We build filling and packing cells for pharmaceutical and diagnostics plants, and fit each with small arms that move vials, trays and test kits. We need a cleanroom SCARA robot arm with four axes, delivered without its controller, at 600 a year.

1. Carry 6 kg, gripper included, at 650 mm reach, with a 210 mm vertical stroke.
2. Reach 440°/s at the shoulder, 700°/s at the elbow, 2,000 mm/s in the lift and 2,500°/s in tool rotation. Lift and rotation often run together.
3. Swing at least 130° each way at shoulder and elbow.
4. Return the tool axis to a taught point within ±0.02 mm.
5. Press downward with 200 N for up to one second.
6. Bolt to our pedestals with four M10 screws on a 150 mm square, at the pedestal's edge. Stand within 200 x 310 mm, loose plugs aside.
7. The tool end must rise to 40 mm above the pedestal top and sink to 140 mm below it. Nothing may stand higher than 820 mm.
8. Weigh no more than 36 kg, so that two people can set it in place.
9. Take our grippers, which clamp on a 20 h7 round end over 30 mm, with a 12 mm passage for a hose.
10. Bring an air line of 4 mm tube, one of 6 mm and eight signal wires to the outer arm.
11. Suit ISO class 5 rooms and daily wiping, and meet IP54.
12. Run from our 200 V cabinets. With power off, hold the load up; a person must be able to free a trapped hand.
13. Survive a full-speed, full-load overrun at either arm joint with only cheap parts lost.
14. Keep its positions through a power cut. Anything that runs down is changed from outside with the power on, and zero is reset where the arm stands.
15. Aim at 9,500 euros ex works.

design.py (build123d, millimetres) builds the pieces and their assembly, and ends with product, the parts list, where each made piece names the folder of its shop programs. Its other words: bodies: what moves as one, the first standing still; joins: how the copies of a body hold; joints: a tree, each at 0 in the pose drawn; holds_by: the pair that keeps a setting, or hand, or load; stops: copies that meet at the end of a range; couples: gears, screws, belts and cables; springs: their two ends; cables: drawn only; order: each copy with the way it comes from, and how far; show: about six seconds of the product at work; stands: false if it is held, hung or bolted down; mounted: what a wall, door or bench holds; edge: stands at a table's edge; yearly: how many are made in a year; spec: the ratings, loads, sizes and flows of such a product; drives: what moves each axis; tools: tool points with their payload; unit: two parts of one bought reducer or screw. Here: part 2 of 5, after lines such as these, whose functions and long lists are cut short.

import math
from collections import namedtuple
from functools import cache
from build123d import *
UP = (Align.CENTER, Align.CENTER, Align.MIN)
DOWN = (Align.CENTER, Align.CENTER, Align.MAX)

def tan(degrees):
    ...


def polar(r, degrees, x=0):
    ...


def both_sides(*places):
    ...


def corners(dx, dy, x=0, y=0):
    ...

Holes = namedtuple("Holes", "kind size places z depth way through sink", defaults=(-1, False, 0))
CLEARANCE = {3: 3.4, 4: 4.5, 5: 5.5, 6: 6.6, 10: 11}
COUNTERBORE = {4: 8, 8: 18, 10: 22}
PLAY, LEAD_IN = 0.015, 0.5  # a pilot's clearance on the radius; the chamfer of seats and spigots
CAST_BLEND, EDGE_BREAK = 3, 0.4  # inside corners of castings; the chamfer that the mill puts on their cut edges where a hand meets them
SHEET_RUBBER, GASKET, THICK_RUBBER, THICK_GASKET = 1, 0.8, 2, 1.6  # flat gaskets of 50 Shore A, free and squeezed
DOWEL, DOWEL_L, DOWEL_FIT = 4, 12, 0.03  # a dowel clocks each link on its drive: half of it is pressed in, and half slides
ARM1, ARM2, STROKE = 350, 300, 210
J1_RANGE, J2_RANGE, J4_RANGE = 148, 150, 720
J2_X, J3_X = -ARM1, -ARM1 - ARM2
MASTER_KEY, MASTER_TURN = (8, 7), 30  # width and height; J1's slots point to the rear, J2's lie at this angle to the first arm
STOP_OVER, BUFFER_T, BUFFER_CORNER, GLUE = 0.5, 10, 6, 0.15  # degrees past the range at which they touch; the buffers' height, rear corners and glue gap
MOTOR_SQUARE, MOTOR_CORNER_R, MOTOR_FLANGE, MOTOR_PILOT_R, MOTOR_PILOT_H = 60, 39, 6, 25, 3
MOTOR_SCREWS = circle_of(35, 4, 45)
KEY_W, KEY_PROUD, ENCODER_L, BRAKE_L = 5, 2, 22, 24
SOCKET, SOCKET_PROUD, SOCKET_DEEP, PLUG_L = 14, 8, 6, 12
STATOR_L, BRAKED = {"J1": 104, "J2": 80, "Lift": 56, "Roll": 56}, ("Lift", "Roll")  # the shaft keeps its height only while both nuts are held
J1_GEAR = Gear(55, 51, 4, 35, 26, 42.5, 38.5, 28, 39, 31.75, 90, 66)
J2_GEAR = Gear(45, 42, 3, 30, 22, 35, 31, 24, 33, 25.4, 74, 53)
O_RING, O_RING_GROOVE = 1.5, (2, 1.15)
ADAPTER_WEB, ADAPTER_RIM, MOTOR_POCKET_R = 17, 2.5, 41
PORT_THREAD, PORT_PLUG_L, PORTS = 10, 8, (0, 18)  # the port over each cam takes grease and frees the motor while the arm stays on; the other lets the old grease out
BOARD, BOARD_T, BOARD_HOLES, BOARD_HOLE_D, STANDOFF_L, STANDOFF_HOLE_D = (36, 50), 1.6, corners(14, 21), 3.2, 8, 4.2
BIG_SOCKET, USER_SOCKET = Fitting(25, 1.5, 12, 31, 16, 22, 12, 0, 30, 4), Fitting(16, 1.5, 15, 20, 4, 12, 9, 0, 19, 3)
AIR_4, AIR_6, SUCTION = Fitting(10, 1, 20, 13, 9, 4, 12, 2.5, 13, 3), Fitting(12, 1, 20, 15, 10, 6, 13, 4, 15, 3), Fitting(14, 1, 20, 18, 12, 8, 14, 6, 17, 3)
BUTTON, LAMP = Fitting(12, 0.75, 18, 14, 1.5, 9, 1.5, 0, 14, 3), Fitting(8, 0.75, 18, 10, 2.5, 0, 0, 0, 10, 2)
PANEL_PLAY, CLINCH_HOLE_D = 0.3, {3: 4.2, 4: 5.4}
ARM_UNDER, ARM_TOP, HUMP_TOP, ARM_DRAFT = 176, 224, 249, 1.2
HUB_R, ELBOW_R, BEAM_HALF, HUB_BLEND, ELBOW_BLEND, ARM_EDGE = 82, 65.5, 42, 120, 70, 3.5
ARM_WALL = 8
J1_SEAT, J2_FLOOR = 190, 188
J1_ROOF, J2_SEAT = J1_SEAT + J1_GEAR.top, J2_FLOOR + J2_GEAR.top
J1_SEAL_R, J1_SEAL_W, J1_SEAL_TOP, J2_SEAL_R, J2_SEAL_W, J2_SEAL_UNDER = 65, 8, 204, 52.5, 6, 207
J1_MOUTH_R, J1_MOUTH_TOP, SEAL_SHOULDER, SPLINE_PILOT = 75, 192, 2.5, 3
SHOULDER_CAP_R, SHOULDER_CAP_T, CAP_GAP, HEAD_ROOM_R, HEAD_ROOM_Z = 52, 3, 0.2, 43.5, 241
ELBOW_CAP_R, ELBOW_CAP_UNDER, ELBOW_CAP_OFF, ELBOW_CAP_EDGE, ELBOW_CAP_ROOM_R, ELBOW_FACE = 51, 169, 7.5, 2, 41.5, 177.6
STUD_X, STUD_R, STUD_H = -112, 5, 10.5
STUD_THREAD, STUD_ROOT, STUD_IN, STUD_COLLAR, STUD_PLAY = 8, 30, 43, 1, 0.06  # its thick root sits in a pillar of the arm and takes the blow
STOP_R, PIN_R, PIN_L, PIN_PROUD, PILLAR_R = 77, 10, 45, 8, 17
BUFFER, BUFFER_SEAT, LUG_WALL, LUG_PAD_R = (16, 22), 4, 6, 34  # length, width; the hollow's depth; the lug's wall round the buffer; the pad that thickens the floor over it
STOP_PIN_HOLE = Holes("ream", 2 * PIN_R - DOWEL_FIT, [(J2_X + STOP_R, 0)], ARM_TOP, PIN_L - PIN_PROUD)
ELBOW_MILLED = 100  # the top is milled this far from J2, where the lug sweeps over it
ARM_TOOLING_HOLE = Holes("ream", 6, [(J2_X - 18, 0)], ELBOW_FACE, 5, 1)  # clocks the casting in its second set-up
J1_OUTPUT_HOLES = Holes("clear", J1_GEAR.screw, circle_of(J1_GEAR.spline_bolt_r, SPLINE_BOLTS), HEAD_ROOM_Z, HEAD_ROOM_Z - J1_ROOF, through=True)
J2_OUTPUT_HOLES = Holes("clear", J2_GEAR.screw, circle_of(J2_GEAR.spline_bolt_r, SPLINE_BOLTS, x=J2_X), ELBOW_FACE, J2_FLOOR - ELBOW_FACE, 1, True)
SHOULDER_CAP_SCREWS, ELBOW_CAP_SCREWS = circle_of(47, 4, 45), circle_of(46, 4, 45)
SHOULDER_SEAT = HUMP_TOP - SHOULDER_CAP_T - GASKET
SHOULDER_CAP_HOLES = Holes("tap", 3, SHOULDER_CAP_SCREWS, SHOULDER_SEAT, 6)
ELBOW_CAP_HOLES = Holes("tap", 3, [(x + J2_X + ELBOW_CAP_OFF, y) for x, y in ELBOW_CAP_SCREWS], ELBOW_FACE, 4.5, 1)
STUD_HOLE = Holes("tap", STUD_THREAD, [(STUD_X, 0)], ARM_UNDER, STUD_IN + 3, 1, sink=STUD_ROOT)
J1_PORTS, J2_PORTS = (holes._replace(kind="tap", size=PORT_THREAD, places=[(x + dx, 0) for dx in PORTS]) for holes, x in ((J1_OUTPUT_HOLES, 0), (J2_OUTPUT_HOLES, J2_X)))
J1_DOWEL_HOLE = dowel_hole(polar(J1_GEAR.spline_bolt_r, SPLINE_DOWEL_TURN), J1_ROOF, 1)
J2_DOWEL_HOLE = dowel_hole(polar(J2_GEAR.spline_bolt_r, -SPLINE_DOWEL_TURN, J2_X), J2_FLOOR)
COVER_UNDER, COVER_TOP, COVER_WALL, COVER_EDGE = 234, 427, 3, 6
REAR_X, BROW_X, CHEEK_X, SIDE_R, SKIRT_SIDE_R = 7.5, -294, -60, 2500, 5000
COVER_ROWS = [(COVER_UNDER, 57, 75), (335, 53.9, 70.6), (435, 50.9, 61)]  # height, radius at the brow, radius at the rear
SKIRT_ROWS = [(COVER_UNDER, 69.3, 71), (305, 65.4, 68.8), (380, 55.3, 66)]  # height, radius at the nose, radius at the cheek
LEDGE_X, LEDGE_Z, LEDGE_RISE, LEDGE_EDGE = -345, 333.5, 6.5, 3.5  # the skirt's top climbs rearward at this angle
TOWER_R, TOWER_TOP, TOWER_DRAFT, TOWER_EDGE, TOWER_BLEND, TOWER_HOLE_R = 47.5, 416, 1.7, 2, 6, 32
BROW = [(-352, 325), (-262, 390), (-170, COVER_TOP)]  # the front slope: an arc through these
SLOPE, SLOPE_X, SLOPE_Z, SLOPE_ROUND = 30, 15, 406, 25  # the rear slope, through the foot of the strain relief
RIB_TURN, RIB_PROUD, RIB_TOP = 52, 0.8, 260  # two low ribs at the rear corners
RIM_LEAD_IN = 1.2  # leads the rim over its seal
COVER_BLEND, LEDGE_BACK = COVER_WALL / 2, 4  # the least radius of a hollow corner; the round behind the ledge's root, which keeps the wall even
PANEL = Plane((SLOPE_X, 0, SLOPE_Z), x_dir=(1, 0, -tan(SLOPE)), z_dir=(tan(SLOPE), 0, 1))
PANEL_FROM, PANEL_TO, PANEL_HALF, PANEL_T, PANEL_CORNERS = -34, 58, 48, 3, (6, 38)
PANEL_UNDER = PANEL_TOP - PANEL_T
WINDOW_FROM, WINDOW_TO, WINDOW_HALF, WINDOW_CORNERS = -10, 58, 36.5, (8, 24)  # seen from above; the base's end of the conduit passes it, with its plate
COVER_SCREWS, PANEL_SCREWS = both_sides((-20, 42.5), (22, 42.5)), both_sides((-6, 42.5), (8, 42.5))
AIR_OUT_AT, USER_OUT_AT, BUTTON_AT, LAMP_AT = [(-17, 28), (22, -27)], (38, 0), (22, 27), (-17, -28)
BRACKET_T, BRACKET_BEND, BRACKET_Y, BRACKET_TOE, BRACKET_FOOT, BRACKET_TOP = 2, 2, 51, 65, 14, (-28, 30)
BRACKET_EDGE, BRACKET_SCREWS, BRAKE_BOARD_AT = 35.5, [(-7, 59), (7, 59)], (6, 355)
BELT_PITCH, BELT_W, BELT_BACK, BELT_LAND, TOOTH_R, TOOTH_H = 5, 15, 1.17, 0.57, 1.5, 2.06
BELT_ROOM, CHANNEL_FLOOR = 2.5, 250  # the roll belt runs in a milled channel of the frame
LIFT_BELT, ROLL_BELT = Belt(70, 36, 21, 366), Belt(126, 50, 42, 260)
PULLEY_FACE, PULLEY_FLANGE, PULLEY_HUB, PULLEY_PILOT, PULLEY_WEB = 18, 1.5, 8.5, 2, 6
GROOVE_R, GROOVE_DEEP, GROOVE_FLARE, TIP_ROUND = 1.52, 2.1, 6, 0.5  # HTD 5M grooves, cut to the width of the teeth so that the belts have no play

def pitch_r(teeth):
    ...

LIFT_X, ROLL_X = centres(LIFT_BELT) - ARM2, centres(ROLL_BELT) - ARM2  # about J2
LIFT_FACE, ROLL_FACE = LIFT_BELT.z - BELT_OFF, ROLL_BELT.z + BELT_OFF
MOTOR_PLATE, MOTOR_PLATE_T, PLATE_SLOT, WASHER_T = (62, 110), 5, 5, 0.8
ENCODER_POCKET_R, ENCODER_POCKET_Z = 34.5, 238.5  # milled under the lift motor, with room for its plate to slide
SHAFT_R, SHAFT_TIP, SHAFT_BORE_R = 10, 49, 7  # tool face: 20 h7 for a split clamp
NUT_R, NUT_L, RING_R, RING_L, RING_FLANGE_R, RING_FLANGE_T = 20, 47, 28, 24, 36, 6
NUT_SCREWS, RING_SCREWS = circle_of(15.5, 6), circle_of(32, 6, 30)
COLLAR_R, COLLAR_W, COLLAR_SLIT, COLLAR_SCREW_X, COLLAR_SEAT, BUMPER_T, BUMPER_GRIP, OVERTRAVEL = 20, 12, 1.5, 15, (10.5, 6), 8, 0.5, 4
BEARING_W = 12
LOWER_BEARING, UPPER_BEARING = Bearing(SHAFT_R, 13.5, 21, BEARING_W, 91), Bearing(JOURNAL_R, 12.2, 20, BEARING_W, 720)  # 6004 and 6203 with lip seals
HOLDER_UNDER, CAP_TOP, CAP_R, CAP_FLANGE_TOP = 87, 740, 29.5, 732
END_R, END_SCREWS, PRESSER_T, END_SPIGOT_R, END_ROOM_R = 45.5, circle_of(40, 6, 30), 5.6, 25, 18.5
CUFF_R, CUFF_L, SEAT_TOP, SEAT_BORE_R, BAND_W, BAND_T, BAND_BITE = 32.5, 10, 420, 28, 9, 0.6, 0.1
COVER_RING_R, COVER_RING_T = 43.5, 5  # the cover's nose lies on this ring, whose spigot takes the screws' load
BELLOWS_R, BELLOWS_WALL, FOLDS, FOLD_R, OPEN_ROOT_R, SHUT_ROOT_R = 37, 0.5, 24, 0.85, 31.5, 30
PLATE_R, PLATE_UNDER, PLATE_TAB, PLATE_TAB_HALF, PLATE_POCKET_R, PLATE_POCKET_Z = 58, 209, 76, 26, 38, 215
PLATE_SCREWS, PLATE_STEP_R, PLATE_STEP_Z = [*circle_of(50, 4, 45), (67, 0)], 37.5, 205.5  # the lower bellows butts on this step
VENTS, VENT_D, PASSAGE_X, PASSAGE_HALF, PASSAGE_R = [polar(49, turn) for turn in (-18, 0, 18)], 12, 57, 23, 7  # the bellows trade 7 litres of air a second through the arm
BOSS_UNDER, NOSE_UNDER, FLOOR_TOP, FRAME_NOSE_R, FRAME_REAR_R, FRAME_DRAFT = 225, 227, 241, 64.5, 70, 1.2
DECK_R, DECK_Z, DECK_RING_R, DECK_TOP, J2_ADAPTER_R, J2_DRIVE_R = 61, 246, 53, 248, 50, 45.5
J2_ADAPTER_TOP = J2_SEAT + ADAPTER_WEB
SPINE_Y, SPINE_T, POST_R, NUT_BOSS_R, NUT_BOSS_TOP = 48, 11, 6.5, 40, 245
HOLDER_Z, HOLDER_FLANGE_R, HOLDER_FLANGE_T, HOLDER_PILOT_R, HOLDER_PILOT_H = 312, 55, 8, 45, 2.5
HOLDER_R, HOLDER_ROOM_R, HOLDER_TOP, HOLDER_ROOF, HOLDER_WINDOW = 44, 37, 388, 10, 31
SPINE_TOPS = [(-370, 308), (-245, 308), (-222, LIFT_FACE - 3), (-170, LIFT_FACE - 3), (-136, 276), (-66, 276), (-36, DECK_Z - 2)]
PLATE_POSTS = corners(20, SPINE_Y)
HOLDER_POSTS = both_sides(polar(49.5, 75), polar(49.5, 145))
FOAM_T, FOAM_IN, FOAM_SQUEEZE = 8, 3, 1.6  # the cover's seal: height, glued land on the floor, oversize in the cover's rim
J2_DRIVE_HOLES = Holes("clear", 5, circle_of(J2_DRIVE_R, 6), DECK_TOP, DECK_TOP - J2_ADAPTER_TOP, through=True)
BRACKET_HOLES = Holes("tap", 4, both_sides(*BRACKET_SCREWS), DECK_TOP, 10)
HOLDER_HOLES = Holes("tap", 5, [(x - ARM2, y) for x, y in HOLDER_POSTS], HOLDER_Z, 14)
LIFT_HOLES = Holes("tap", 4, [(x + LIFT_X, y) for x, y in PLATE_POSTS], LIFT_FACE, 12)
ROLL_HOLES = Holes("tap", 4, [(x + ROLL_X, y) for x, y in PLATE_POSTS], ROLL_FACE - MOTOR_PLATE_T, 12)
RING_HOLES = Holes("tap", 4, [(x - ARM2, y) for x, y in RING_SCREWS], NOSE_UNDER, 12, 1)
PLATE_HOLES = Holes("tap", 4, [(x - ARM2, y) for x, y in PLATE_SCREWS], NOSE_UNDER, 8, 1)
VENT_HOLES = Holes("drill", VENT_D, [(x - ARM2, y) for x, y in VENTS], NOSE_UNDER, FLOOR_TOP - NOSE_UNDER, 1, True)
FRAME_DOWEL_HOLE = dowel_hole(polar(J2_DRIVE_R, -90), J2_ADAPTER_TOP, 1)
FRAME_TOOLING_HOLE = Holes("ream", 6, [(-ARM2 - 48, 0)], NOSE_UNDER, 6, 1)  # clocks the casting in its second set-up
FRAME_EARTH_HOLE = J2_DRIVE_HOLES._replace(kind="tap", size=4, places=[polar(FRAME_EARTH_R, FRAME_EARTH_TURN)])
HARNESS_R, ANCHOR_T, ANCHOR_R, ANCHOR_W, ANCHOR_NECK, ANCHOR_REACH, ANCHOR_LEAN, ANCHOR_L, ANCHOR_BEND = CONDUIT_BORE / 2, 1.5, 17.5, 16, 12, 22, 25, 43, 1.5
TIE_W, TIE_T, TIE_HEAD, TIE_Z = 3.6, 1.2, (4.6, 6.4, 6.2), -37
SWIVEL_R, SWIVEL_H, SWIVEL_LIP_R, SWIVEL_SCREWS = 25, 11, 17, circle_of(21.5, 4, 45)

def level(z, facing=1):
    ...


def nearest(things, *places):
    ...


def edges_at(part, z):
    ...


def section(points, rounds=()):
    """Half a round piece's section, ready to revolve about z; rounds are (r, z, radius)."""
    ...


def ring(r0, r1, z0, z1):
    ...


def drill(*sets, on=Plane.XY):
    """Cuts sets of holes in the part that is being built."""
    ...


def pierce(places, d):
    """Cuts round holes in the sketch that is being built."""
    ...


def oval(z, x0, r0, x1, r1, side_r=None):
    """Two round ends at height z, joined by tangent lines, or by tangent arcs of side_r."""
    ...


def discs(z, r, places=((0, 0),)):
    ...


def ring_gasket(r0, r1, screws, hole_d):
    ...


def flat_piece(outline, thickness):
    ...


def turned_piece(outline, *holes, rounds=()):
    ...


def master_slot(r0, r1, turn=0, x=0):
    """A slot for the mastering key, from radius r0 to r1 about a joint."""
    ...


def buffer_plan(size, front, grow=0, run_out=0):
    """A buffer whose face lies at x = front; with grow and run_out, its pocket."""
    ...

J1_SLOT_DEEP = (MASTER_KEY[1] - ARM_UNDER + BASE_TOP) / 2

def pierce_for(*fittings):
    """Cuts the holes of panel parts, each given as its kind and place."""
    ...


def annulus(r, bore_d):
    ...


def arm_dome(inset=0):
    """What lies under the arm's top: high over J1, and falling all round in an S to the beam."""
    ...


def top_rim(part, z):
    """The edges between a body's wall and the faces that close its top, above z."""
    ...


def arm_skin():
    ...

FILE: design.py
def cast_boss(x, r, root, top, draft=0):
    """A round boss that stands on a wall at height root, or hangs from it, with a blend."""
    foot, back = r + CAST_BLEND, root - math.copysign(1, top - root)
    return Pos(x, 0) * turned_piece([(0, back), (foot, back), (foot, root), (r, root), (r - abs(top - root) * tan(draft), top), (0, top)], rounds=[(r, root, CAST_BLEND - 0.5)])


@cache
def arm_room():
    """What the core leaves: a pocket from below at J1, one from above at J2, and the beam's hollow between"""
    neck1, neck2, wide1, wide2 = J1_SEAL_R - SEAL_SHOULDER, J2_SEAL_R - SEAL_SHOULDER, HUB_R - 10, ELBOW_R - 9.5
    ledge1, ledge2, roof, floor = J1_SEAL_TOP + 4, J2_SEAL_UNDER - 4, HUMP_TOP - 12, J2_FLOOR - 1.5
    boss1, boss2 = J1_GEAR.spline_r + 9, J2_GEAR.spline_r + 5
    with BuildPart() as room:
        with BuildSketch(Plane.YZ.offset(J2_X + 45)):
            with Locations((0, ARM_UNDER + ARM_WALL)):
                RectangleRounded(2 * (BEAM_HALF - ARM_WALL), 80, 4, align=(Align.CENTER, Align.MIN))
        extrude(amount=ARM1 - 105)
        add(arm_dome(ARM_WALL + 1), mode=Mode.INTERSECT)
        fillet([e for e in top_rim(room.part, ARM_TOP - 2 * ARM_WALL) if abs((e @ 0.5).Y) > BEAM_HALF - ARM_WALL - 1], CAST_BLEND)
        add(cast_boss(0, HUB_R, ARM_UNDER + ARM_WALL, ledge1), mode=Mode.SUBTRACT)  # the seals' seats stay whole rings
        add(cast_boss(J2_X, ELBOW_R, ARM_TOP - ARM_WALL - 1, ledge2), mode=Mode.SUBTRACT)
        add(cast_boss(STUD_X, PILLAR_R, ARM_UNDER + ARM_WALL, HUMP_TOP), mode=Mode.SUBTRACT)  # pillars for the stop stud and the stop pin, from the floor to the roof
        fillet([e for e in room.edges() if all(abs(math.hypot((e @ t).X - STUD_X, (e @ t).Y) - PILLAR_R) < 0.01 and (e @ t).Z > ARM_TOP - ARM_WALL for t in (0, 0.5))], CAST_BLEND)
        for root in (ARM_UNDER + ARM_WALL, ARM_TOP - ARM_WALL - 1):
            add(cast_boss(J2_X + STOP_R, PILLAR_R, root, (ARM_UNDER + ARM_TOP) / 2), mode=Mode.SUBTRACT)
        revolve(section([(0, ARM_UNDER), (J1_MOUTH_R, ARM_UNDER), (J1_MOUTH_R, J1_MOUTH_TOP), (neck1, J1_MOUTH_TOP), (neck1, ledge1), (wide1, ledge1), (wide1, roof),
                         (boss1 + 3, roof), (boss1, J1_ROOF - SPLINE_PILOT), (0, J1_ROOF - SPLINE_PILOT)], [(*corner, CAST_BLEND) for corner in ((J1_MOUTH_R, J1_MOUTH_TOP), (wide1, ledge1), (wide1, roof), (boss1 + 3, roof))]))
        elbow = [(0, J2_FLOOR + SPLINE_PILOT), (boss2, J2_FLOOR + SPLINE_PILOT), (boss2 + 2, floor), (wide2, floor), (wide2, ledge2), (neck2, ledge2), (neck2, ARM_TOP + 1), (0, ARM_TOP + 1)]
        revolve(Pos(J2_X, 0) * section(elbow, [(*corner, CAST_BLEND) for corner in ((boss2 + 2, floor), (wide2, floor), (wide2, ledge2))]), Axis((J2_X, 0, 0), (0, 0, 1)))
    return room.part


J2_SLOT_DEEP, J2_SLOT_FROM = (MASTER_KEY[1] - BOSS_UNDER + ARM_TOP) / 2, J2_SEAL_R + 3


def arm_slots():
    """For the mastering key: under the hub's rim, and across the elbow's top."""
    return master_slot(J1_MOUTH_R - MASTER_KEY[0], HUB_R + MASTER_KEY[0]), master_slot(J2_SLOT_FROM, ELBOW_MILLED + MASTER_KEY[0], MASTER_TURN, J2_X)


def make_first_arm():
    j1_pilot, j2_pilot = J1_GEAR.spline_r + PLAY, J2_GEAR.spline_r + PLAY

    def seat(r, mouth, floor):
        """A bored seat with its lead-in."""
        return section([(0, mouth), (r + LEAD_IN, mouth), (r, mouth + math.copysign(LEAD_IN, floor - mouth)), (r, floor), (0, floor)])

    with BuildPart() as arm:
        add(arm_skin())
        add(arm_room(), mode=Mode.SUBTRACT)
        for cut in (seat(J1_SEAL_R, J1_MOUTH_TOP, J1_SEAL_TOP), seat(j1_pilot, J1_ROOF - SPLINE_PILOT, J1_ROOF)):
            revolve(cut, mode=Mode.SUBTRACT)
        for cut in (seat(J2_SEAL_R, ARM_TOP, J2_SEAL_UNDER), seat(j2_pilot, J2_FLOOR + SPLINE_PILOT, J2_FLOOR)):
            revolve(Pos(J2_X, 0) * cut, Axis((J2_X, 0, 0), (0, 0, 1)), mode=Mode.SUBTRACT)
        extrude(discs(SHOULDER_SEAT, SHOULDER_CAP_R + CAP_GAP), amount=10, mode=Mode.SUBTRACT)
        extrude(discs(HEAD_ROOM_Z, HEAD_ROOM_R), amount=10, mode=Mode.SUBTRACT)
        extrude(discs(ELBOW_FACE, ELBOW_CAP_R + CAP_GAP, [(J2_X + ELBOW_CAP_OFF, 0)]), amount=-10, mode=Mode.SUBTRACT)
        for slot, z, deep in zip(arm_slots(), (ARM_UNDER, ARM_TOP), (J1_SLOT_DEEP, -J2_SLOT_DEEP)):
            extrude(level(z) * slot, amount=deep, mode=Mode.SUBTRACT)
        drill(J1_OUTPUT_HOLES, J2_OUTPUT_HOLES, J1_PORTS, J2_PORTS, J1_DOWEL_HOLE, J2_DOWEL_HOLE, SHOULDER_CAP_HOLES, ELBOW_CAP_HOLES, STUD_HOLE, STOP_PIN_HOLE, ARM_TOOLING_HOLE)
    return arm.part


SHOULDER_CAP_SINKS = Holes("clear", 3, SHOULDER_CAP_SCREWS, SHOULDER_CAP_T, SHOULDER_CAP_T, through=True, sink="cone")
ELBOW_CAP_H = ELBOW_FACE - GASKET - ELBOW_CAP_UNDER
ELBOW_CAP = [(0, 0), (ELBOW_CAP_R, 0), (ELBOW_CAP_R, ELBOW_CAP_H, 0.3), (ELBOW_CAP_ROOM_R, ELBOW_CAP_H), (ELBOW_CAP_ROOM_R, 4), (0, 4)]
ELBOW_CAP_ROUNDS = [(ELBOW_CAP_R, 0, ELBOW_CAP_EDGE)]
ELBOW_CAP_SINKS = Holes("clear", 3, ELBOW_CAP_SCREWS, 0, ELBOW_CAP_H, 1, True, "cone")
STUD_NECK, STUD_ROOT_R = (3, STUD_ROOT + 3), COUNTERBORE[STUD_THREAD] / 2 - STUD_PLAY  # the thread's relief: its radius, and where it ends
STOP_STUD = [(0, -STUD_H), (STUD_R, -STUD_H, 0.3), (STUD_R, -STUD_COLLAR, 0.8), (STUD_ROOT_R, -STUD_COLLAR, 0.3), (STUD_ROOT_R, STUD_ROOT, LEAD_IN), (STUD_NECK[0], STUD_ROOT), STUD_NECK,
             (STUD_THREAD / 2, STUD_NECK[1]), (STUD_THREAD / 2, STUD_IN, 0.9), (0, STUD_IN)]


def make_shoulder_cap():
    with BuildPart() as cap:
        extrude(discs(0, SHOULDER_CAP_R), amount=SHOULDER_CAP_T)
        drill(SHOULDER_CAP_SINKS)
    return cap.part


def make_elbow_cap():
    return turned_piece(ELBOW_CAP, ELBOW_CAP_SINKS, rounds=ELBOW_CAP_ROUNDS)


def make_shoulder_gasket():
    return ring_gasket(HEAD_ROOM_R - 1, SHOULDER_CAP_R, SHOULDER_CAP_SCREWS, CLEARANCE[3])


def make_elbow_gasket():
    return ring_gasket(ELBOW_CAP_ROOM_R, ELBOW_CAP_R, ELBOW_CAP_SCREWS, CLEARANCE[3])


STUD_SLOT = (1.5, 2.5)  # for a screwdriver: width, depth


def make_stop_stud():
    with BuildPart() as stud:
        revolve(section(STOP_STUD))
        with Locations((0, 0, -STUD_H)):
            Box(STUD_SLOT[0], 3 * STUD_R, STUD_SLOT[1], align=UP, mode=Mode.SUBTRACT)
    return stud.part


# ======== Second arm's frame

LUG_STOPS = [Rot(0, 0, side * (J2_RANGE + STOP_OVER)) * Pos(STOP_R, 0) * Rot(0, 0, side * 90) for side in (1, -1)]  # as for the base's buffers
BUFFER_FACE = PIN_R - BUFFER_SEAT


def plate_plan(z, x=0, facing=1):
    """The lower bellows plate and its pad: round, with a tab to the rear."""
    with BuildSketch(level(z, facing).shift_origin((x, 0, z))) as plan:
        Circle(PLATE_R)
        Rectangle(PLATE_TAB, 2 * PLATE_TAB_HALF, align=(Align.MIN, Align.CENTER))
        fillet(nearest(plan.vertices(), *both_sides((PLATE_TAB, PLATE_TAB_HALF))), 8)
        fillet(nearest(plan.vertices(), *both_sides((PLATE_R - 6, PLATE_TAB_HALF))), 15)
    return plan.sketch


def floor_plan(z, grow=0):
    return oval(z, -ARM2, FRAME_NOSE_R + grow, REAR_X, FRAME_REAR_R + grow)


@cache
def frame_casting(stock=0):
    """Floor, elbow deck and a horseshoe spine with posts for the nut holder and the motor plates; stock stands on each face that is machined."""
    with BuildPart() as spine:
        for side, mode in ((1, Mode.ADD), (-1, Mode.SUBTRACT)):
            radii = [(z, SPINE_Y + side * (SPINE_T / 2 - (z - FLOOR_TOP) * tan(FRAME_DRAFT))) for z in (FLOOR_TOP, LIFT_FACE)]
            loft([oval(z, -ARM2, r, 0, r) for z, r in radii], ruled=True, mode=mode)
        with BuildSketch(Plane.XZ):
            Polygon((SPINE_TOPS[0][0], 0), (SPINE_TOPS[-1][0] + 10, 0), *SPINE_TOPS[::-1], align=None)
        extrude(amount=100, both=True, mode=Mode.INTERSECT)
    with BuildPart() as frame:
        loft([floor_plan(COVER_UNDER), floor_plan(FLOOR_TOP, (COVER_UNDER - FLOOR_TOP) * tan(FRAME_DRAFT))], ruled=True)
        with BuildSketch(level(COVER_UNDER, -1)) as boss:  # the boss that shows above the first arm, and the stop lug before it
            Circle(ELBOW_R)
            outer = BUFFER[1] / 2 + LUG_WALL
            flank = [tuple((LUG_STOPS[0] * Pos(x, y)).position)[:2] for x, y in ((BUFFER_FACE, 2 * outer), (BUFFER_FACE, -outer), (BUFFER_FACE + BUFFER[0] + LUG_WALL, -outer))]
            Polygon(*flank, *[(x, -y) for x, y in flank[::-1]], align=None)
            fillet([v for v in boss.vertices() if v.X < 0], CAST_BLEND - 1)
        extrude(amount=COVER_UNDER - BOSS_UNDER + stock, taper=FRAME_DRAFT)
        extrude(plate_plan(COVER_UNDER, -ARM2, -1), amount=COVER_UNDER - NOSE_UNDER + stock, taper=FRAME_DRAFT)
        add(spine.part)
        fillet([e for e in edges_at(frame.part, FLOOR_TOP) if abs((e @ 0.5).Y) < SPINE_Y + SPINE_T and abs((e @ 0.5).X + ARM2 / 2) < ARM2 / 2 + SPINE_Y + SPINE_T], CAST_BLEND)
        add(cast_boss(0, DECK_R, FLOOR_TOP, DECK_Z, 5))
        with BuildSketch(level(FLOOR_TOP)):  # the deck's ring, with a pad for each cable bracket
            Circle(DECK_RING_R)
            RectangleRounded(2 * BRACKET_FOOT, 2 * BRACKET_TOE - 1, 5)
        extrude(amount=DECK_TOP + stock - FLOOR_TOP, taper=FRAME_DRAFT)
        add(cast_boss(-STOP_R, LUG_PAD_R, FLOOR_TOP, DECK_Z, 5))
        add(cast_boss(-ARM2, NUT_BOSS_R, FLOOR_TOP, NUT_BOSS_TOP, 10))
        for posts in (HOLDER_HOLES, LIFT_HOLES, ROLL_HOLES):
            with Locations(*posts.places):
                add(cast_boss(0, POST_R + (posts.z - FLOOR_TOP) * tan(FRAME_DRAFT), FLOOR_TOP, posts.z + stock, FRAME_DRAFT))
    return frame.part


def belt_channel():
    return oval(CHANNEL_FLOOR, -ARM2, pitch_r(ROLL_BELT.nut_teeth) + BELT_BACK + BELT_ROOM, ROLL_X, pitch_r(ROLL_BELT.motor_teeth) + BELT_BACK + BELT_ROOM)


def lug_pockets():
    return [at * buffer_plan(BUFFER, BUFFER_FACE, GLUE, BUFFER_CORNER) for at in LUG_STOPS]


def boss_slot():
    return master_slot(J2_SLOT_FROM, ELBOW_R + MASTER_KEY[0], MASTER_TURN)


def make_frame():
    with BuildPart() as frame:
        add(frame_casting())
        revolve(section([(0, BOSS_UNDER), (J2_ADAPTER_R + LEAD_IN, BOSS_UNDER), (J2_ADAPTER_R, BOSS_UNDER + LEAD_IN), (J2_ADAPTER_R, J2_ADAPTER_TOP),
                         (MOTOR_POCKET_R, J2_ADAPTER_TOP), (MOTOR_POCKET_R, DECK_TOP), (0, DECK_TOP)]), mode=Mode.SUBTRACT)  # the J2 adapter's seat
        bore = [(0, NOSE_UNDER), (RING_R + PLAY + LEAD_IN, NOSE_UNDER), (RING_R + PLAY, NOSE_UNDER + LEAD_IN), (RING_R + PLAY, NUT_BOSS_TOP), (0, NUT_BOSS_TOP)]
        revolve(Pos(-ARM2, 0) * section(bore), Axis((-ARM2, 0, 0), (0, 0, 1)), mode=Mode.SUBTRACT)  # the spline nut's seat
        extrude(discs(HOLDER_Z, HOLDER_PILOT_R, [(-ARM2, 0)]), amount=-HOLDER_PILOT_H - 0.5, mode=Mode.SUBTRACT)  # the nut holder's pilot
        extrude(belt_channel(), amount=LIFT_FACE - CHANNEL_FLOOR, mode=Mode.SUBTRACT)
        extrude(discs(ENCODER_POCKET_Z, ENCODER_POCKET_R, [(LIFT_X, 0)]), amount=FLOOR_TOP - ENCODER_POCKET_Z, mode=Mode.SUBTRACT)
        for pocket in lug_pockets():
            extrude(level(BOSS_UNDER) * pocket, amount=BUFFER_T, mode=Mode.SUBTRACT)
        extrude(level(BOSS_UNDER) * boss_slot(), amount=J2_SLOT_DEEP, mode=Mode.SUBTRACT)
        drill(J2_DRIVE_HOLES, BRACKET_HOLES, HOLDER_HOLES, LIFT_HOLES, ROLL_HOLES, RING_HOLES, PLATE_HOLES, VENT_HOLES, FRAME_DOWEL_HOLE, FRAME_EARTH_HOLE, FRAME_TOOLING_HOLE)
    return frame.part


def buffer_outline():
    with BuildSketch() as outline:
        add(buffer_plan(BUFFER, BUFFER_FACE))
        Circle(PIN_R, mode=Mode.SUBTRACT)
    return outline.sketch


def make_buffer():
    return flat_piece(buffer_outline(), BUFFER_T)


def rim_ovals(z, grow):
    """The inside of the cover's rim: the hood's and the skirt's."""
    brow, rear, nose, cheek = (r - COVER_WALL + grow for r in (*COVER_ROWS[0][1:], *SKIRT_ROWS[0][1:]))
    return [oval(z, BROW_X, brow, REAR_X, rear, SIDE_R), oval(z, -ARM2, nose, CHEEK_X, cheek, SKIRT_SIDE_R)]


def make_cover_seal():
    """Follows the cover's inner wall, which squeezes it evenly."""
    with BuildSketch() as outline:
        add(rim_ovals(0, FOAM_SQUEEZE))
        add(floor_plan(0, -FOAM_IN), mode=Mode.SUBTRACT)
    return flat_piece(outline.sketch, FOAM_T)


# ======== Lift and roll drives

HOLDER_ROOM_TOP = HOLDER_TOP - HOLDER_ROOF
NUT_HOLDER = [(HOLDER_ROOM_R, HOLDER_Z - HOLDER_PILOT_H, LEAD_IN), (HOLDER_PILOT_R - PLAY, HOLDER_Z - HOLDER_PILOT_H, LEAD_IN), (HOLDER_PILOT_R - PLAY, HOLDER_Z),
              (HOLDER_FLANGE_R, HOLDER_Z, LEAD_IN), (HOLDER_FLANGE_R, HOLDER_Z + HOLDER_FLANGE_T, LEAD_IN), (HOLDER_R, HOLDER_Z + HOLDER_FLANGE_T), (HOLDER_R, HOLDER_TOP, LEAD_IN),
              (RING_R + PLAY, HOLDER_TOP, LEAD_IN), (RING_R + PLAY, HOLDER_ROOM_TOP, LEAD_IN), (HOLDER_ROOM_R, HOLDER_ROOM_TOP)]
NUT_HOLDER_HOLES = [Holes("tap", 4, RING_SCREWS, HOLDER_TOP, HOLDER_ROOF, through=True), Holes("tap", 4, END_SCREWS, HOLDER_TOP, 9.5),
                    Holes("clear", 5, HOLDER_POSTS, HOLDER_Z, HOLDER_FLANGE_T, 1, True)]


def make_nut_holder():
    with BuildPart() as holder:
        revolve(section(NUT_HOLDER))
        with Locations((0, 0, HOLDER_ROOM_TOP)):  # the lift belt's window
            Box(HOLDER_FLANGE_R, 2 * HOLDER_WINDOW, HOLDER_TOP, align=(Align.MIN, Align.CENTER, Align.MAX), mode=Mode.SUBTRACT)
        drill(*NUT_HOLDER_HOLES)
    return holder.part


def motor_plate_outline(pilot_r):
    with BuildSketch() as outline:
        RectangleRounded(*MOTOR_PLATE, 5)
        Circle(pilot_r, mode=Mode.SUBTRACT)
        with Locations(*PLATE_POSTS):  # the plate slides to tension its belt
            SlotCenterToCenter(PLATE_SLOT, CLEARANCE[4], mode=Mode.SUBTRACT)
    return outline.sketch


LIFT_PLATE_HOLES = Holes("tap", 5, MOTOR_SCREWS, MOTOR_PLATE_T, MOTOR_PLATE_T, through=True)
CLIP_HOLES = LIFT_PLATE_HOLES._replace(size=4, places=both_sides((0, SPINE_Y)))
ROLL_PLATE_HOLES = [LIFT_PLATE_HOLES._replace(kind="clear"), CLIP_HOLES]


def motor_plate(*holes):
    with BuildPart() as plate:
        extrude(motor_plate_outline(MOTOR_PILOT_R + PLAY), amount=MOTOR_PLATE_T)
        drill(*holes)
    return plate.part


def make_lift_plate():
    return motor_plate(LIFT_PLATE_HOLES)


def make_roll_plate():
    return motor_plate(*ROLL_PLATE_HOLES)


def tip_r(teeth):
    return pitch_r(teeth) - BELT_LAND


def groove_r(teeth):
    """The circle on which the grooves' centres lie."""
    return tip_r(teeth) - GROOVE_DEEP + GROOVE_R


def tooth_line(teeth, off=0):
    """One pitch of a pulley, from land to land about the groove on +x, drawn off outside the metal: land, tip round, flank, groove, flank, tip round, land."""
    flare, hub_r = math.radians(GROOVE_FLARE), tip_r(teeth) - TIP_ROUND
    along, across, centre = Vector(math.cos(flare), math.sin(flare)), Vector(-math.sin(flare), math.cos(flare)), Vector(groove_r(teeth), 0)
    foot = centre + across * (GROOVE_R + TIP_ROUND)
    hub = foot + along * (math.sqrt(foot.dot(along) ** 2 + hub_r**2 - foot.length**2) - foot.dot(along))  # of the tip's round
    half = [centre + across * (GROOVE_R - off), hub - across * (TIP_ROUND + off), hub.normalized() * (tip_r(teeth) + off), Vector(polar(tip_r(teeth) + off, 180 / teeth))]
    p = [Vector(v.X, -v.Y) for v in half[::-1]] + half
    with BuildLine() as line:
        for k, radius in enumerate((tip_r(teeth) + off, TIP_ROUND + off, 0, off - GROOVE_R, 0, TIP_ROUND + off, tip_r(teeth) + off)):
            RadiusArc(p[k], p[k + 1], -radius) if radius else Line(p[k], p[k + 1])
    return line.line

def toothed(teeth):
    with BuildSketch() as outline:
        with BuildLine():
            add([Rot(0, 0, 360 * k / teeth) * tooth_line(teeth) for k in range(teeth)])
        make_face()
    return outline.sketch


def nut_pulley_blank(teeth, stock=0):
    """z = 0 is the side that faces the nut."""
    web, rim = PULLEY_PILOT + PULLEY_WEB, max(round(tip_r(teeth)) - 7, NUT_R + 1)
    return [(NUT_R + PLAY, 0, LEAD_IN), (tip_r(teeth) + stock, 0), (tip_r(teeth) + stock, PULLEY_FACE), (rim, PULLEY_FACE, LEAD_IN), (rim, web),
            (SHAFT_R + 1, web), (SHAFT_R + 1, PULLEY_PILOT), (NUT_R + PLAY, PULLEY_PILOT)]


NUT_PULLEY_HOLES = Holes("clear", 4, NUT_SCREWS, PULLEY_PILOT, PULLEY_WEB, 1, True)


def nut_pulley(teeth):
    with BuildPart() as pulley:
        revolve(section(nut_pulley_blank(teeth, 1)))
        extrude(toothed(teeth), amount=PULLEY_FACE, dir=(0, 0, 1), mode=Mode.INTERSECT)
        drill(NUT_PULLEY_HOLES)
    return pulley.part


def make_screw_nut_pulley():
    return nut_pulley(LIFT_BELT.nut_teeth)


def make_spline_nut_pulley():
    return nut_pulley(ROLL_BELT.nut_teeth)


# ======== On the shaft

COLLAR = [(SHAFT_R + 0.01, 0, 0.3), (COLLAR_R, 0, LEAD_IN), (COLLAR_R, COLLAR_W, LEAD_IN), (SHAFT_R + 0.01, COLLAR_W, 0.3)]
COLLAR_SIDE = Plane((0, 0, COLLAR_W / 2), x_dir=(1, 0, 0), z_dir=(0, 1, 0))
COLLAR_HOLES = [Holes("clear", 5, [(COLLAR_SCREW_X, 0)], COLLAR_SEAT[1], COLLAR_SEAT[1] - 1, through=True), Holes("tap", 5, [(COLLAR_SCREW_X, 0)], 0, 16, through=True)]


def make_stop_collar():
    with BuildPart() as collar:
        revolve(section(COLLAR))
        Box(COLLAR_R, COLLAR_SLIT, COLLAR_W, align=(Align.MIN, Align.CENTER, Align.MIN), mode=Mode.SUBTRACT)
        with Locations(COLLAR_SEAT):  # the screw head's seat
            Box(COLLAR_R, COLLAR_R, COLLAR_W, align=Align.MIN, mode=Mode.SUBTRACT)
        drill(*COLLAR_HOLES, on=COLLAR_SIDE)
    return collar.part


def make_bumper():
    return flat_piece(annulus(COLLAR_R - 1, 2 * SHAFT_R - BUMPER_GRIP), BUMPER_T)


def end_inside(bearing, deep):
    """The inside of an end holder, z = 0 at its spigot's end: bearing seat, room for the circlip, and a close gap round the shaft."""
    gap_r, room_r = bearing.bore_r + 0.5, bearing.r - 2.5
    return [(gap_r, -deep), (gap_r, -BEARING_W - 2.2), (room_r, -BEARING_W - 2.2), (room_r, -BEARING_W), (bearing.r, -BEARING_W), (bearing.r, 0, LEAD_IN),
            (END_SPIGOT_R - PLAY, 0, LEAD_IN), (END_SPIGOT_R - PLAY, -PRESSER_T - GASKET), (END_R, -PRESSER_T - GASKET, 0.3)][::-1]


LOWER_END_Z = LOWER_BEARING.z + BEARING_W
LOWER_DEEP, CAP_DEEP, CAP_FLANGE = LOWER_END_Z - HOLDER_UNDER, CAP_TOP - UPPER_BEARING.z, CAP_FLANGE_TOP - UPPER_BEARING.z
LOWER_HOLDER = [*end_inside(LOWER_BEARING, LOWER_DEEP), (END_R, -LOWER_DEEP, LEAD_IN)]
LOWER_HOLDER_HOLES = Holes("clear", 4, END_SCREWS, -LOWER_DEEP, LOWER_DEEP - PRESSER_T - GASKET, 1, True, 4)
TOP_CAP = [*end_inside(UPPER_BEARING, CAP_DEEP), (CAP_R, -CAP_DEEP, 1), (CAP_R, -CAP_FLANGE), (END_R, -CAP_FLANGE, LEAD_IN)]
TOP_CAP_HOLES = Holes("clear", 4, END_SCREWS, -CAP_FLANGE, CAP_FLANGE - PRESSER_T - GASKET, 1, True)
PRESSER = [(END_SPIGOT_R, -PRESSER_T, LEAD_IN), (END_R, -PRESSER_T, 0.3), (END_R, 0, 1), (CUFF_R, 0), (CUFF_R, CUFF_L, LEAD_IN), (SEAT_BORE_R, CUFF_L, LEAD_IN), (SEAT_BORE_R, 4),
           (END_ROOM_R, 4), (END_ROOM_R, 0), (END_SPIGOT_R, 0)]
PRESSER_HOLES = Holes("tap", 4, END_SCREWS, -PRESSER_T, PRESSER_T, 1, True)
SEAT_T = SEAT_TOP - TOWER_TOP - GASKET
BELLOWS_SEAT = [(SEAT_BORE_R, -SEAT_T, LEAD_IN), (END_R, -SEAT_T, 0.3), (END_R, 0, 0.8), (CUFF_R, 0), (CUFF_R, CUFF_L, LEAD_IN), (SEAT_BORE_R, CUFF_L, LEAD_IN)]
SEAT_HOLES = Holes("clear", 4, END_SCREWS, 0, SEAT_T, through=True)
COVER_RING_Z, RING_SPIGOT = TOWER_TOP - COVER_WALL, (TOWER_HOLE_R - 0.5, COVER_WALL + GASKET)
COVER_RING = [(SEAT_BORE_R, -COVER_RING_T, LEAD_IN), (COVER_RING_R, -COVER_RING_T, 0.3), (COVER_RING_R, 0, LEAD_IN), (RING_SPIGOT[0], 0), (*RING_SPIGOT, LEAD_IN), (SEAT_BORE_R, RING_SPIGOT[1], LEAD_IN)]
COVER_RING_HOLES = SEAT_HOLES._replace(depth=COVER_RING_T)


def make_lower_holder():
    return turned_piece(LOWER_HOLDER, LOWER_HOLDER_HOLES)


def make_top_cap():
    return turned_piece(TOP_CAP, TOP_CAP_HOLES)


def make_presser():
    return turned_piece(PRESSER, PRESSER_HOLES)


def make_bellows_seat():
    return turned_piece(BELLOWS_SEAT, SEAT_HOLES)


def make_cover_ring():
    return turned_piece(COVER_RING, COVER_RING_HOLES)


def make_flange_gasket():
    return ring_gasket(TOWER_HOLE_R, END_R, END_SCREWS, CLEARANCE[4])


PLATE_TOP = NOSE_UNDER - THICK_GASKET
BELLOWS_PLATE_HOLES = Holes("clear", 4, PLATE_SCREWS, PLATE_UNDER, PLATE_TOP - PLATE_UNDER, 1, True, 8)


def plate_pocket(z):
    """Room for the spline nut's flange, and the air passage to the vents."""
    with BuildSketch(level(z)) as pocket:
        Circle(PLATE_POCKET_R)
        RectangleRounded(PASSAGE_X, 2 * PASSAGE_HALF, PASSAGE_R, align=(Align.MIN, Align.CENTER))
    return pocket.sketch


def make_bellows_plate():
    with BuildPart() as plate:
        extrude(plate_plan(PLATE_UNDER), amount=PLATE_TOP - PLATE_UNDER)
        revolve(section([(0, PLATE_UNDER), (0, PLATE_STEP_Z - CUFF_L), (CUFF_R, PLATE_STEP_Z - CUFF_L, LEAD_IN), (CUFF_R, PLATE_STEP_Z), (PLATE_STEP_R, PLATE_STEP_Z), (PLATE_STEP_R, PLATE_UNDER)]))
        extrude(plate_pocket(PLATE_POCKET_Z), amount=PLATE_TOP - PLATE_POCKET_Z, mode=Mode.SUBTRACT)
        extrude(discs(PLATE_TOP, SEAT_BORE_R), amount=-50, mode=Mode.SUBTRACT)
        drill(BELLOWS_PLATE_HOLES)
    return plate.part


def make_plate_gasket():
    with BuildSketch() as outline:
        add(plate_plan(0))
        add(plate_pocket(0), mode=Mode.SUBTRACT)
        pierce(PLATE_SCREWS, CLEARANCE[4])
    return flat_piece(outline.sketch, THICK_RUBBER)


def fold_line(length, root_r, side):
    """One face of a bellows' wall, from cuff to cuff; side 1 is the outside. Each fold is an arc, and straight flanks join them."""
    half, mid, cuff = BELLOWS_WALL / 2, CUFF_R + BELLOWS_WALL / 2, CUFF_L + FOLD_R + BELLOWS_WALL
    radii = [mid + FOLD_R, *[(root_r + FOLD_R, BELLOWS_R - half - FOLD_R)[k % 2] for k in range(1, 2 * FOLDS)], mid + FOLD_R]
    hubs = [Vector(r, cuff + (length - 2 * cuff) * k / (2 * FOLDS)) for k, r in enumerate(radii)]
    reach = [(-FOLD_R, FOLD_R)[k % 2] + side * half for k in range(len(hubs))]
    normals = [0]
    for k, (a, b) in enumerate(zip(hubs, hubs[1:])):
        step = b - a
        normals.append(math.atan2(step.Y, step.X) - math.acos((-2, 2)[k % 2] * FOLD_R / step.length))
    normals.append(0)
    on = lambda k, turn: hubs[k] + Vector(math.cos(turn), math.sin(turn)) * reach[k]
    with BuildLine() as line:
        end = Vector(mid + side * half, 0)
        for k in range(len(hubs)):
            Line(end, on(k, normals[k]))
            end = on(k, normals[k + 1])
            ThreePointArc(on(k, normals[k]), on(k, (normals[k] + normals[k + 1]) / 2), end)
        Line(end, (mid + side * half, length))
    return line.line


def bellows(length, root_r):
    outside, inside = fold_line(length, root_r, 1), fold_line(length, root_r, -1)
    with BuildPart() as boot:
        with BuildSketch(Plane.XZ):
            with BuildLine():
                add([outside, inside])
                for z in (0, length):
                    Line((CUFF_R, z), (CUFF_R + BELLOWS_WALL, z))
            make_face()
        revolve()
    return boot.part


# Both ends take the same stock polyurethane bellows, which is moulded open; the lower one is drawn folded. Each pushes back with about 20 N when it is shut
UPPER_BELLOWS, LOWER_BELLOWS = (UPPER_BEARING.z - SEAT_TOP, OPEN_ROOT_R), (PLATE_STEP_Z - LOWER_END_Z, SHUT_ROOT_R)


def make_upper_bellows():
    return bellows(*UPPER_BELLOWS)


def make_lower_bellows():
    return bellows(*LOWER_BELLOWS)


# ======== Cover, user panel and cable brackets


def cover_side(wall):
    """The cover from the side: front slope, flat top and rear slope."""
    drop = wall / math.cos(math.radians(SLOPE))
    rear = lambda x: (x, SLOPE_Z - drop - (x - SLOPE_X) * tan(SLOPE))
    crest = rear(SLOPE_X - (COVER_TOP - wall - SLOPE_Z + drop) / tan(SLOPE))
    brow = [(x + wall * lean, z - wall * math.sqrt(1 - lean**2)) for (x, z), lean in zip(BROW, (0.65, 0.47, 0))]
    with BuildSketch(Plane.XZ) as side:
        with BuildLine():
            ThreePointArc(*brow)
            Polyline(brow[2], crest, rear(100), (100, 0), (brow[0][0], 0), brow[0])
        make_face()
        fillet(nearest(side.vertices(), crest), SLOPE_ROUND - wall)
        fillet(nearest(side.vertices(), brow[2]), 3 * SLOPE_ROUND - wall)
    return side.sketch


def creases(part):
    """The edges at which two faces meet without a blend."""
    sides = {}
    for face in part.faces():
        for edge in face.edges():
            sides.setdefault(edge, []).append(face.normal_at(edge @ 0.5))
    return [edge for edge, normals in sides.items() if normals[0].get_angle(normals[-1]) > 20]


@cache
def cover_body(wall=0):
    """The cover's outer body: hood, skirt and nose tower. With wall, the room inside it."""
    past = bool(wall)
    with BuildPart() as hood:
        loft([oval(z - past, BROW_X, brow - wall, REAR_X, rear - wall, SIDE_R) for z, brow, rear in COVER_ROWS])
        extrude(cover_side(wall), amount=100, both=True, mode=Mode.INTERSECT)
        fillet(top_rim(hood.part, SKIRT_ROWS[1][0]), COVER_EDGE - wall)
    with BuildPart() as skirt:
        loft([oval(z - past, -ARM2, nose - wall, CHEEK_X, cheek - wall, SKIRT_SIDE_R) for z, nose, cheek in SKIRT_ROWS])
        split(bisect_by=Plane((LEDGE_X, 0, LEDGE_Z - wall), z_dir=(-tan(LEDGE_RISE), 0, 1)), keep=Keep.BOTTOM)
        fillet(top_rim(skirt.part, SKIRT_ROWS[1][0]), max(LEDGE_EDGE - wall, COVER_BLEND))
    with BuildPart() as body:
        with Locations((-ARM2, 0, TOWER_TOP - wall)):
            Cone(TOWER_R - wall + 120 * tan(TOWER_DRAFT), TOWER_R - wall, 120, align=DOWN)
        fillet(body.edges().sort_by(Axis.Z)[-1], max(TOWER_EDGE - wall, COVER_BLEND))
        add([hood.part, skirt.part])
        tower = body.faces().filter_by(GeomType.CONE).sort_by_distance((-ARM2 - TOWER_R, 0, TOWER_TOP - 20))[0]
        fillet([e for e in tower.edges() if e.geom_type != GeomType.LINE and LEDGE_Z + 12 < (e @ 0.5).Z < TOWER_TOP - 2 * COVER_WALL], TOWER_BLEND + wall)
        fillet([e for e in creases(body.part) if (e @ 0.5).Z > SKIRT_ROWS[1][0]], LEDGE_BACK if wall else COVER_BLEND)  # the ledge's root, round the tower and along the hood
        if not wall:
            with Locations(*[(*polar(COVER_ROWS[0][2] - 1, side * RIB_TURN, REAR_X), COVER_UNDER) for side in (1, -1)]):
                Cone(1 + RIB_PROUD, 1.2, RIB_TOP - COVER_UNDER, align=UP)
    return body.part


def rounded_plate(x0, x1, half, radii):
    """A rectangle from x0 to x1, with one corner radius at each end."""
    with BuildSketch() as plate:
        with Locations((x0, 0)):
            Rectangle(x1 - x0, 2 * half, align=(Align.MIN, Align.CENTER))
        for end, radius in zip((0, -1), radii):
            fillet(plate.vertices().group_by(Axis.X)[end], radius)
    return plate.sketch


@cache
def cover_openings():
    """The shaft's hole and the panel's window, drafted along the pull, and the rim's lead-in."""
    with BuildPart() as openings:
        extrude(discs(TOWER_TOP - COVER_WALL - 1, TOWER_HOLE_R, [(-ARM2, 0)]), amount=COVER_WALL + 2, taper=-2)
        extrude(level(SLOPE_Z - 30) * rounded_plate(WINDOW_FROM, WINDOW_TO, WINDOW_HALF, WINDOW_CORNERS), amount=55, taper=-1)
        for ends in zip(rim_ovals(COVER_UNDER - RIM_LEAD_IN, 1.5 * RIM_LEAD_IN), rim_ovals(COVER_UNDER + 3 * RIM_LEAD_IN, -RIM_LEAD_IN / 2)):
            loft(ends, ruled=True)
    return openings.part


TOWER_HOLES = Holes("clear", 4, [(x - ARM2, y) for x, y in END_SCREWS], TOWER_TOP, COVER_WALL, through=True)
SLOPE_HOLES = Holes("drill", 5.5, COVER_SCREWS, 0, COVER_WALL, through=True)  # wide, for the moulding's length tolerance


def make_cover():
    with BuildPart() as cover:
        add(cover_body())
        add([cover_body(COVER_WALL), cover_openings()], mode=Mode.SUBTRACT)
        drill(TOWER_HOLES)
        drill(SLOPE_HOLES, on=PANEL)
    return cover.part


PANEL_SINKS = Holes("clear", 3, PANEL_SCREWS + SWIVEL_SCREWS, PANEL_T, PANEL_T, through=True, sink="cone")


def panel_blank():
    with BuildSketch() as blank:
        add(rounded_plate(PANEL_FROM, PANEL_TO, PANEL_HALF, PANEL_CORNERS))
        pierce(COVER_SCREWS, CLEARANCE[4])
    return blank.sketch


def panel_outline():
    with BuildSketch() as outline:
        add(panel_blank())
        pierce([(0, 0)], 2 * SWIVEL_LIP_R)
        pierce_for((USER_SOCKET, USER_OUT_AT), (BUTTON, BUTTON_AT), (LAMP, LAMP_AT), *zip((AIR_4, AIR_6), AIR_OUT_AT))
    return outline.sketch


def make_user_panel():
    with BuildPart() as panel:
        extrude(panel_outline(), amount=PANEL_T)
        drill(PANEL_SINKS)
    return panel.part


def make_panel_gasket():
    """Its opening follows the window's edge inside the cover."""
    ends = [(x - SLOPE_X) / math.cos(math.radians(SLOPE)) + COVER_WALL * tan(SLOPE) for x in (WINDOW_FROM, WINDOW_TO)]
    with BuildSketch() as outline:
        add(panel_blank())
        add(rounded_plate(*ends, WINDOW_HALF, WINDOW_CORNERS), mode=Mode.SUBTRACT)
    return flat_piece(outline.sketch, THICK_RUBBER)


BRACKET_OUT = BRACKET_T + BRACKET_BEND
BRACKET_LEG = [(-BRACKET_FOOT, DECK_TOP + BRACKET_OUT), (BRACKET_FOOT, DECK_TOP + BRACKET_OUT),
               *[(p.X, p.Z) for p in (PANEL.from_local_coords((s, 0, PANEL_UNDER - BRACKET_OUT)) for s in BRACKET_TOP[::-1])]]
FLANGE_HOLES = [Holes("drill", CLINCH_HOLE_D[d], places[::2], PANEL_UNDER, BRACKET_T, through=True) for d, places in ((4, COVER_SCREWS), (3, PANEL_SCREWS))]
BRAKE_POSTS = [(x + BRAKE_BOARD_AT[0], z + BRAKE_BOARD_AT[1]) for x, z in BOARD_HOLES]


def bent_edge(plane, reach):
    """A flange with its bend, in section: the leg ends on the plane's x axis, from 0 to the sheet's thickness, and the flange turns toward -x."""
    with BuildSketch(plane) as edge:
        Polygon((0, 0), (BRACKET_T, 0), (BRACKET_T, BRACKET_OUT), (-reach, BRACKET_OUT), (-reach, BRACKET_BEND), (0, BRACKET_BEND), align=None)
        with Locations((-BRACKET_BEND, 0)):
            Rectangle(BRACKET_OUT, BRACKET_OUT, align=Align.MIN, mode=Mode.SUBTRACT)
        with BuildLine():
            bend = CenterArc((-BRACKET_BEND, 0), BRACKET_BEND + BRACKET_T / 2, 0, 90)
        trace(bend, BRACKET_T)
    return edge.sketch


def make_right_bracket():
    """A leg beside the J2 motor, a foot on the deck and a flange under the user panel"""
    top = PANEL.from_local_coords((BRACKET_TOP[0], BRACKET_Y - BRACKET_T, PANEL_UNDER - BRACKET_OUT))
    with BuildPart() as bracket:
        with BuildSketch(Plane.XZ.offset(-BRACKET_Y)):
            Polygon(*BRACKET_LEG, align=None)
            pierce(BRAKE_POSTS, STANDOFF_HOLE_D)
        extrude(amount=BRACKET_T)
        extrude(bent_edge(Plane(top, x_dir=(0, 1, 0), z_dir=PANEL.x_dir), BRACKET_Y - BRACKET_T - BRACKET_EDGE), amount=BRACKET_TOP[1] - BRACKET_TOP[0], dir=PANEL.x_dir)
        extrude(bent_edge(Plane((-BRACKET_FOOT, BRACKET_Y, DECK_TOP + BRACKET_OUT), x_dir=(0, -1, 0), z_dir=(1, 0, 0)), BRACKET_TOE - BRACKET_Y), amount=2 * BRACKET_FOOT, dir=(1, 0, 0))
        drill(Holes("clear", 4, BRACKET_SCREWS, DECK_TOP + BRACKET_T, BRACKET_T, through=True))
        drill(*FLANGE_HOLES, on=PANEL)
    return bracket.part


def make_left_bracket():
    with BuildPart() as bracket:
        add(make_right_bracket())
        mirror(about=Plane.XZ, mode=Mode.REPLACE)
    return bracket.part


# ======== Bought parts, to their catalogue sizes

HEADS = {"ISO4762": {3: (5.5, 3, 2.5), 4: (7, 4, 3), 5: (8.5, 5, 4), 6: (10, 6, 5)}, "ISO7380": {3: (5.7, 1.65, 2), 4: (7.6, 2.2, 2.5)},
         "ISO10642": {3: (6.72, 1.86, 2), 4: (8.96, 2.48, 2.5)}, "ISO4026": {4: (4, 0, 2)}}  # across, high, key


def hexagon(z, across_flats, turn=0):
    with BuildSketch(level(z)) as plan:
        RegularPolygon(across_flats / 2, 6, major_radius=False, rotation=turn)
    return plan.sketch


@cache
def make_screw(standard, d, length):
    across, high, key = HEADS[standard][d]
    head = {"ISO4762": [(d / 2, 0), (across / 2, 0), (across / 2, high, d / 10), (0, high)],
            "ISO7380": [(d / 2, 0), (across / 2, 0), (across / 2, 0.15 * high), (0.38 * across, 0.7 * high), (0.22 * across, high), (0, high)],
            "ISO10642": [(d / 2, -high), (across / 2, 0), (0, 0)], "ISO4026": [(d / 2, 0), (0, 0)]}[standard]
    with BuildPart() as screw:
        revolve(section([(0, -length), (d / 2, -length, d / 10), *head]))
        extrude(hexagon(head[-1][1], key), amount=-0.4 * d, mode=Mode.SUBTRACT)
    return screw.part


def make_washer():
    return turned_piece(ring(2.15, 4.5, 0, WASHER_T))


LOCK_WASHER_T, EARTH_NUT, LUG_T, LUG_END, LUG_TUBE_R = 0.9, (7, 3.2), 1.6, 14, 2.1


def make_lock_washer():
    with BuildSketch() as outline:
        add(annulus(3.8, 4.1))
        Rectangle(5, 0.4, align=(Align.MAX, Align.CENTER), mode=Mode.SUBTRACT)
    return flat_piece(outline.sketch, LOCK_WASHER_T)


def make_earth_lug():
    """A ring terminal; its wire leaves along x."""
    with BuildPart() as lug:
        with BuildSketch():
            add(oval(0, 0, 4, LUG_END / 2, LUG_TUBE_R))
            pierce([(0, 0)], 4.3)
        extrude(amount=LUG_T)
        with Locations((LUG_END, 0, LUG_TUBE_R + 0.05)):
            Cylinder(LUG_TUBE_R, LUG_END / 2, rotation=(0, 90, 0), align=DOWN)
    return lug.part


CLIP_BAND, CLIP_W, CLIP_BEND, CLIP_LEGS, CLIP_REACH = 1.2, 10, 1, 2.6, 8  # the screw stands this far from the bundle


def make_cable_clip(d):
    """A closed P-clip; its screw is on z, and the cable runs along y at -x."""
    r, bend, screw = (d + CLIP_BAND) / 2, CLIP_BEND + CLIP_BAND / 2, d / 2 + CLIP_REACH
    low, high, middle, end = CLIP_BAND / 2, CLIP_LEGS - CLIP_BAND / 2, d / 2 + CLIP_BAND, screw + CLIP_W / 2
    fall = math.degrees(math.asin((middle - high - bend) / (r + bend)))
    knee = polar(r + bend, fall)[0]
    with BuildPart() as clip:
        with BuildLine(Plane.XZ) as path:
            Line((end, low), (0, low))
            CenterArc((0, middle), r, -90, -270 - fall)
            CenterArc((knee, high + bend), bend, 180 - fall, 90 + fall)
            Line((knee, high), (end, high))
        with BuildSketch(Plane((end, 0, low), x_dir=(0, 1, 0), z_dir=(-1, 0, 0))):
            Rectangle(CLIP_W, CLIP_BAND)
        sweep(path=path.line)
        extrude(discs(0, 2.2, [(screw, 0)]), amount=CLIP_LEGS, mode=Mode.SUBTRACT)
        fillet(clip.edges().filter_by(Axis.Z).group_by(Axis.X)[-1], 0.4 * CLIP_W)
    return Pos(-screw, 0) * clip.part


def make_port_plug():
    with BuildPart() as plug:
        revolve(section([(0, -PORT_PLUG_L), (PORT_THREAD / 2, -PORT_PLUG_L, LEAD_IN), (PORT_THREAD / 2, 0), (0, 0)]))
        extrude(hexagon(0, PORT_THREAD / 2), amount=-PORT_PLUG_L / 2, mode=Mode.SUBTRACT)
    return plug.part


def make_dowel(d=DOWEL, length=DOWEL_L):
    """z = 0 is the end that is pressed in first."""
    r, (lead, crown) = d / 2, {4: (0.63, 0.32), 20: (3.5, 0.8)}[d]
    return turned_piece([(0, 0), (r - lead * tan(15), 0), (r, lead), (r, length), (0, length)], rounds=[(r, length, crown)])


def make_cable_tie():
    """Closed round the harness and the neck of its anchor."""
    corner = Vector(HARNESS_R + ANCHOR_T, ANCHOR_NECK / 2)
    leave = polar(HARNESS_R, math.degrees(math.atan2(corner.Y, corner.X) + math.acos(HARNESS_R / corner.length)))
    with BuildSketch() as inside:
        with BuildLine():
            ThreePointArc(leave, (-HARNESS_R, 0), (leave[0], -leave[1]))
            Polyline((leave[0], -leave[1]), (corner.X, -corner.Y), corner, leave)
        make_face()
    with BuildPart() as tie:
        with BuildSketch():
            offset(inside.sketch, TIE_T)
        extrude(amount=TIE_W / 2, both=True)
        with Locations((corner.X, 0)):
            Box(*TIE_HEAD, align=(Align.MIN, Align.CENTER, Align.CENTER))
        extrude(inside.sketch, amount=TIE_HEAD[2], both=True, mode=Mode.SUBTRACT)
    return tie.part


def make_o_ring(bore):
    with BuildPart() as o_ring:
        Torus((bore + O_RING) / 2, O_RING / 2)
    return o_ring.part


def make_lip_seal(shaft_r, bore_r, width):
    return turned_piece([(shaft_r, 1), (shaft_r + 1.5, 0), (bore_r, 0, LEAD_IN), (bore_r, width, LEAD_IN), (bore_r - 2, width), (bore_r - 2, 2), (shaft_r + 2.5, 2), (shaft_r + 2, width - 1), (shaft_r, width - 2)])


def motor_outline(z, scalloped=True):
    with BuildSketch(level(z)) as outline:
        Rectangle(MOTOR_SQUARE, MOTOR_SQUARE)
        Circle(MOTOR_CORNER_R, mode=Mode.INTERSECT)
        pierce(*((corners(MOTOR_SQUARE / 2, MOTOR_SQUARE / 2), 26) if scalloped else (MOTOR_SCREWS, CLEARANCE[5])))
    return outline.sketch


def keyed_face(z, x, rib, less=0):
    """The mouth of a motor's socket on its +x side, with a rib for a key."""
    with BuildSketch(Plane.YZ.offset(x).shift_origin((x, 0, z))) as face:
        Rectangle(SOCKET - 4 - less, SOCKET - 4 - less)
        with Locations((rib, SOCKET / 2 - 2)):
            Rectangle(2 + less, 3 + less, mode=Mode.SUBTRACT)
    return face.sketch


def socket_on(z, rib):
    mouth = MOTOR_SQUARE / 2 + SOCKET_PROUD
    with Locations((mouth, 0, z)):
        Box(SOCKET_PROUD + 3, SOCKET, SOCKET, align=(Align.MAX, Align.CENTER, Align.CENTER))
    extrude(keyed_face(z, mouth, rib), amount=-SOCKET_DEEP, mode=Mode.SUBTRACT)


def power_socket_z(axis):
    return 14 - STATOR_L[axis]


def encoder_z(axis):
    return -STATOR_L[axis] - BRAKE_L * (axis in BRAKED)
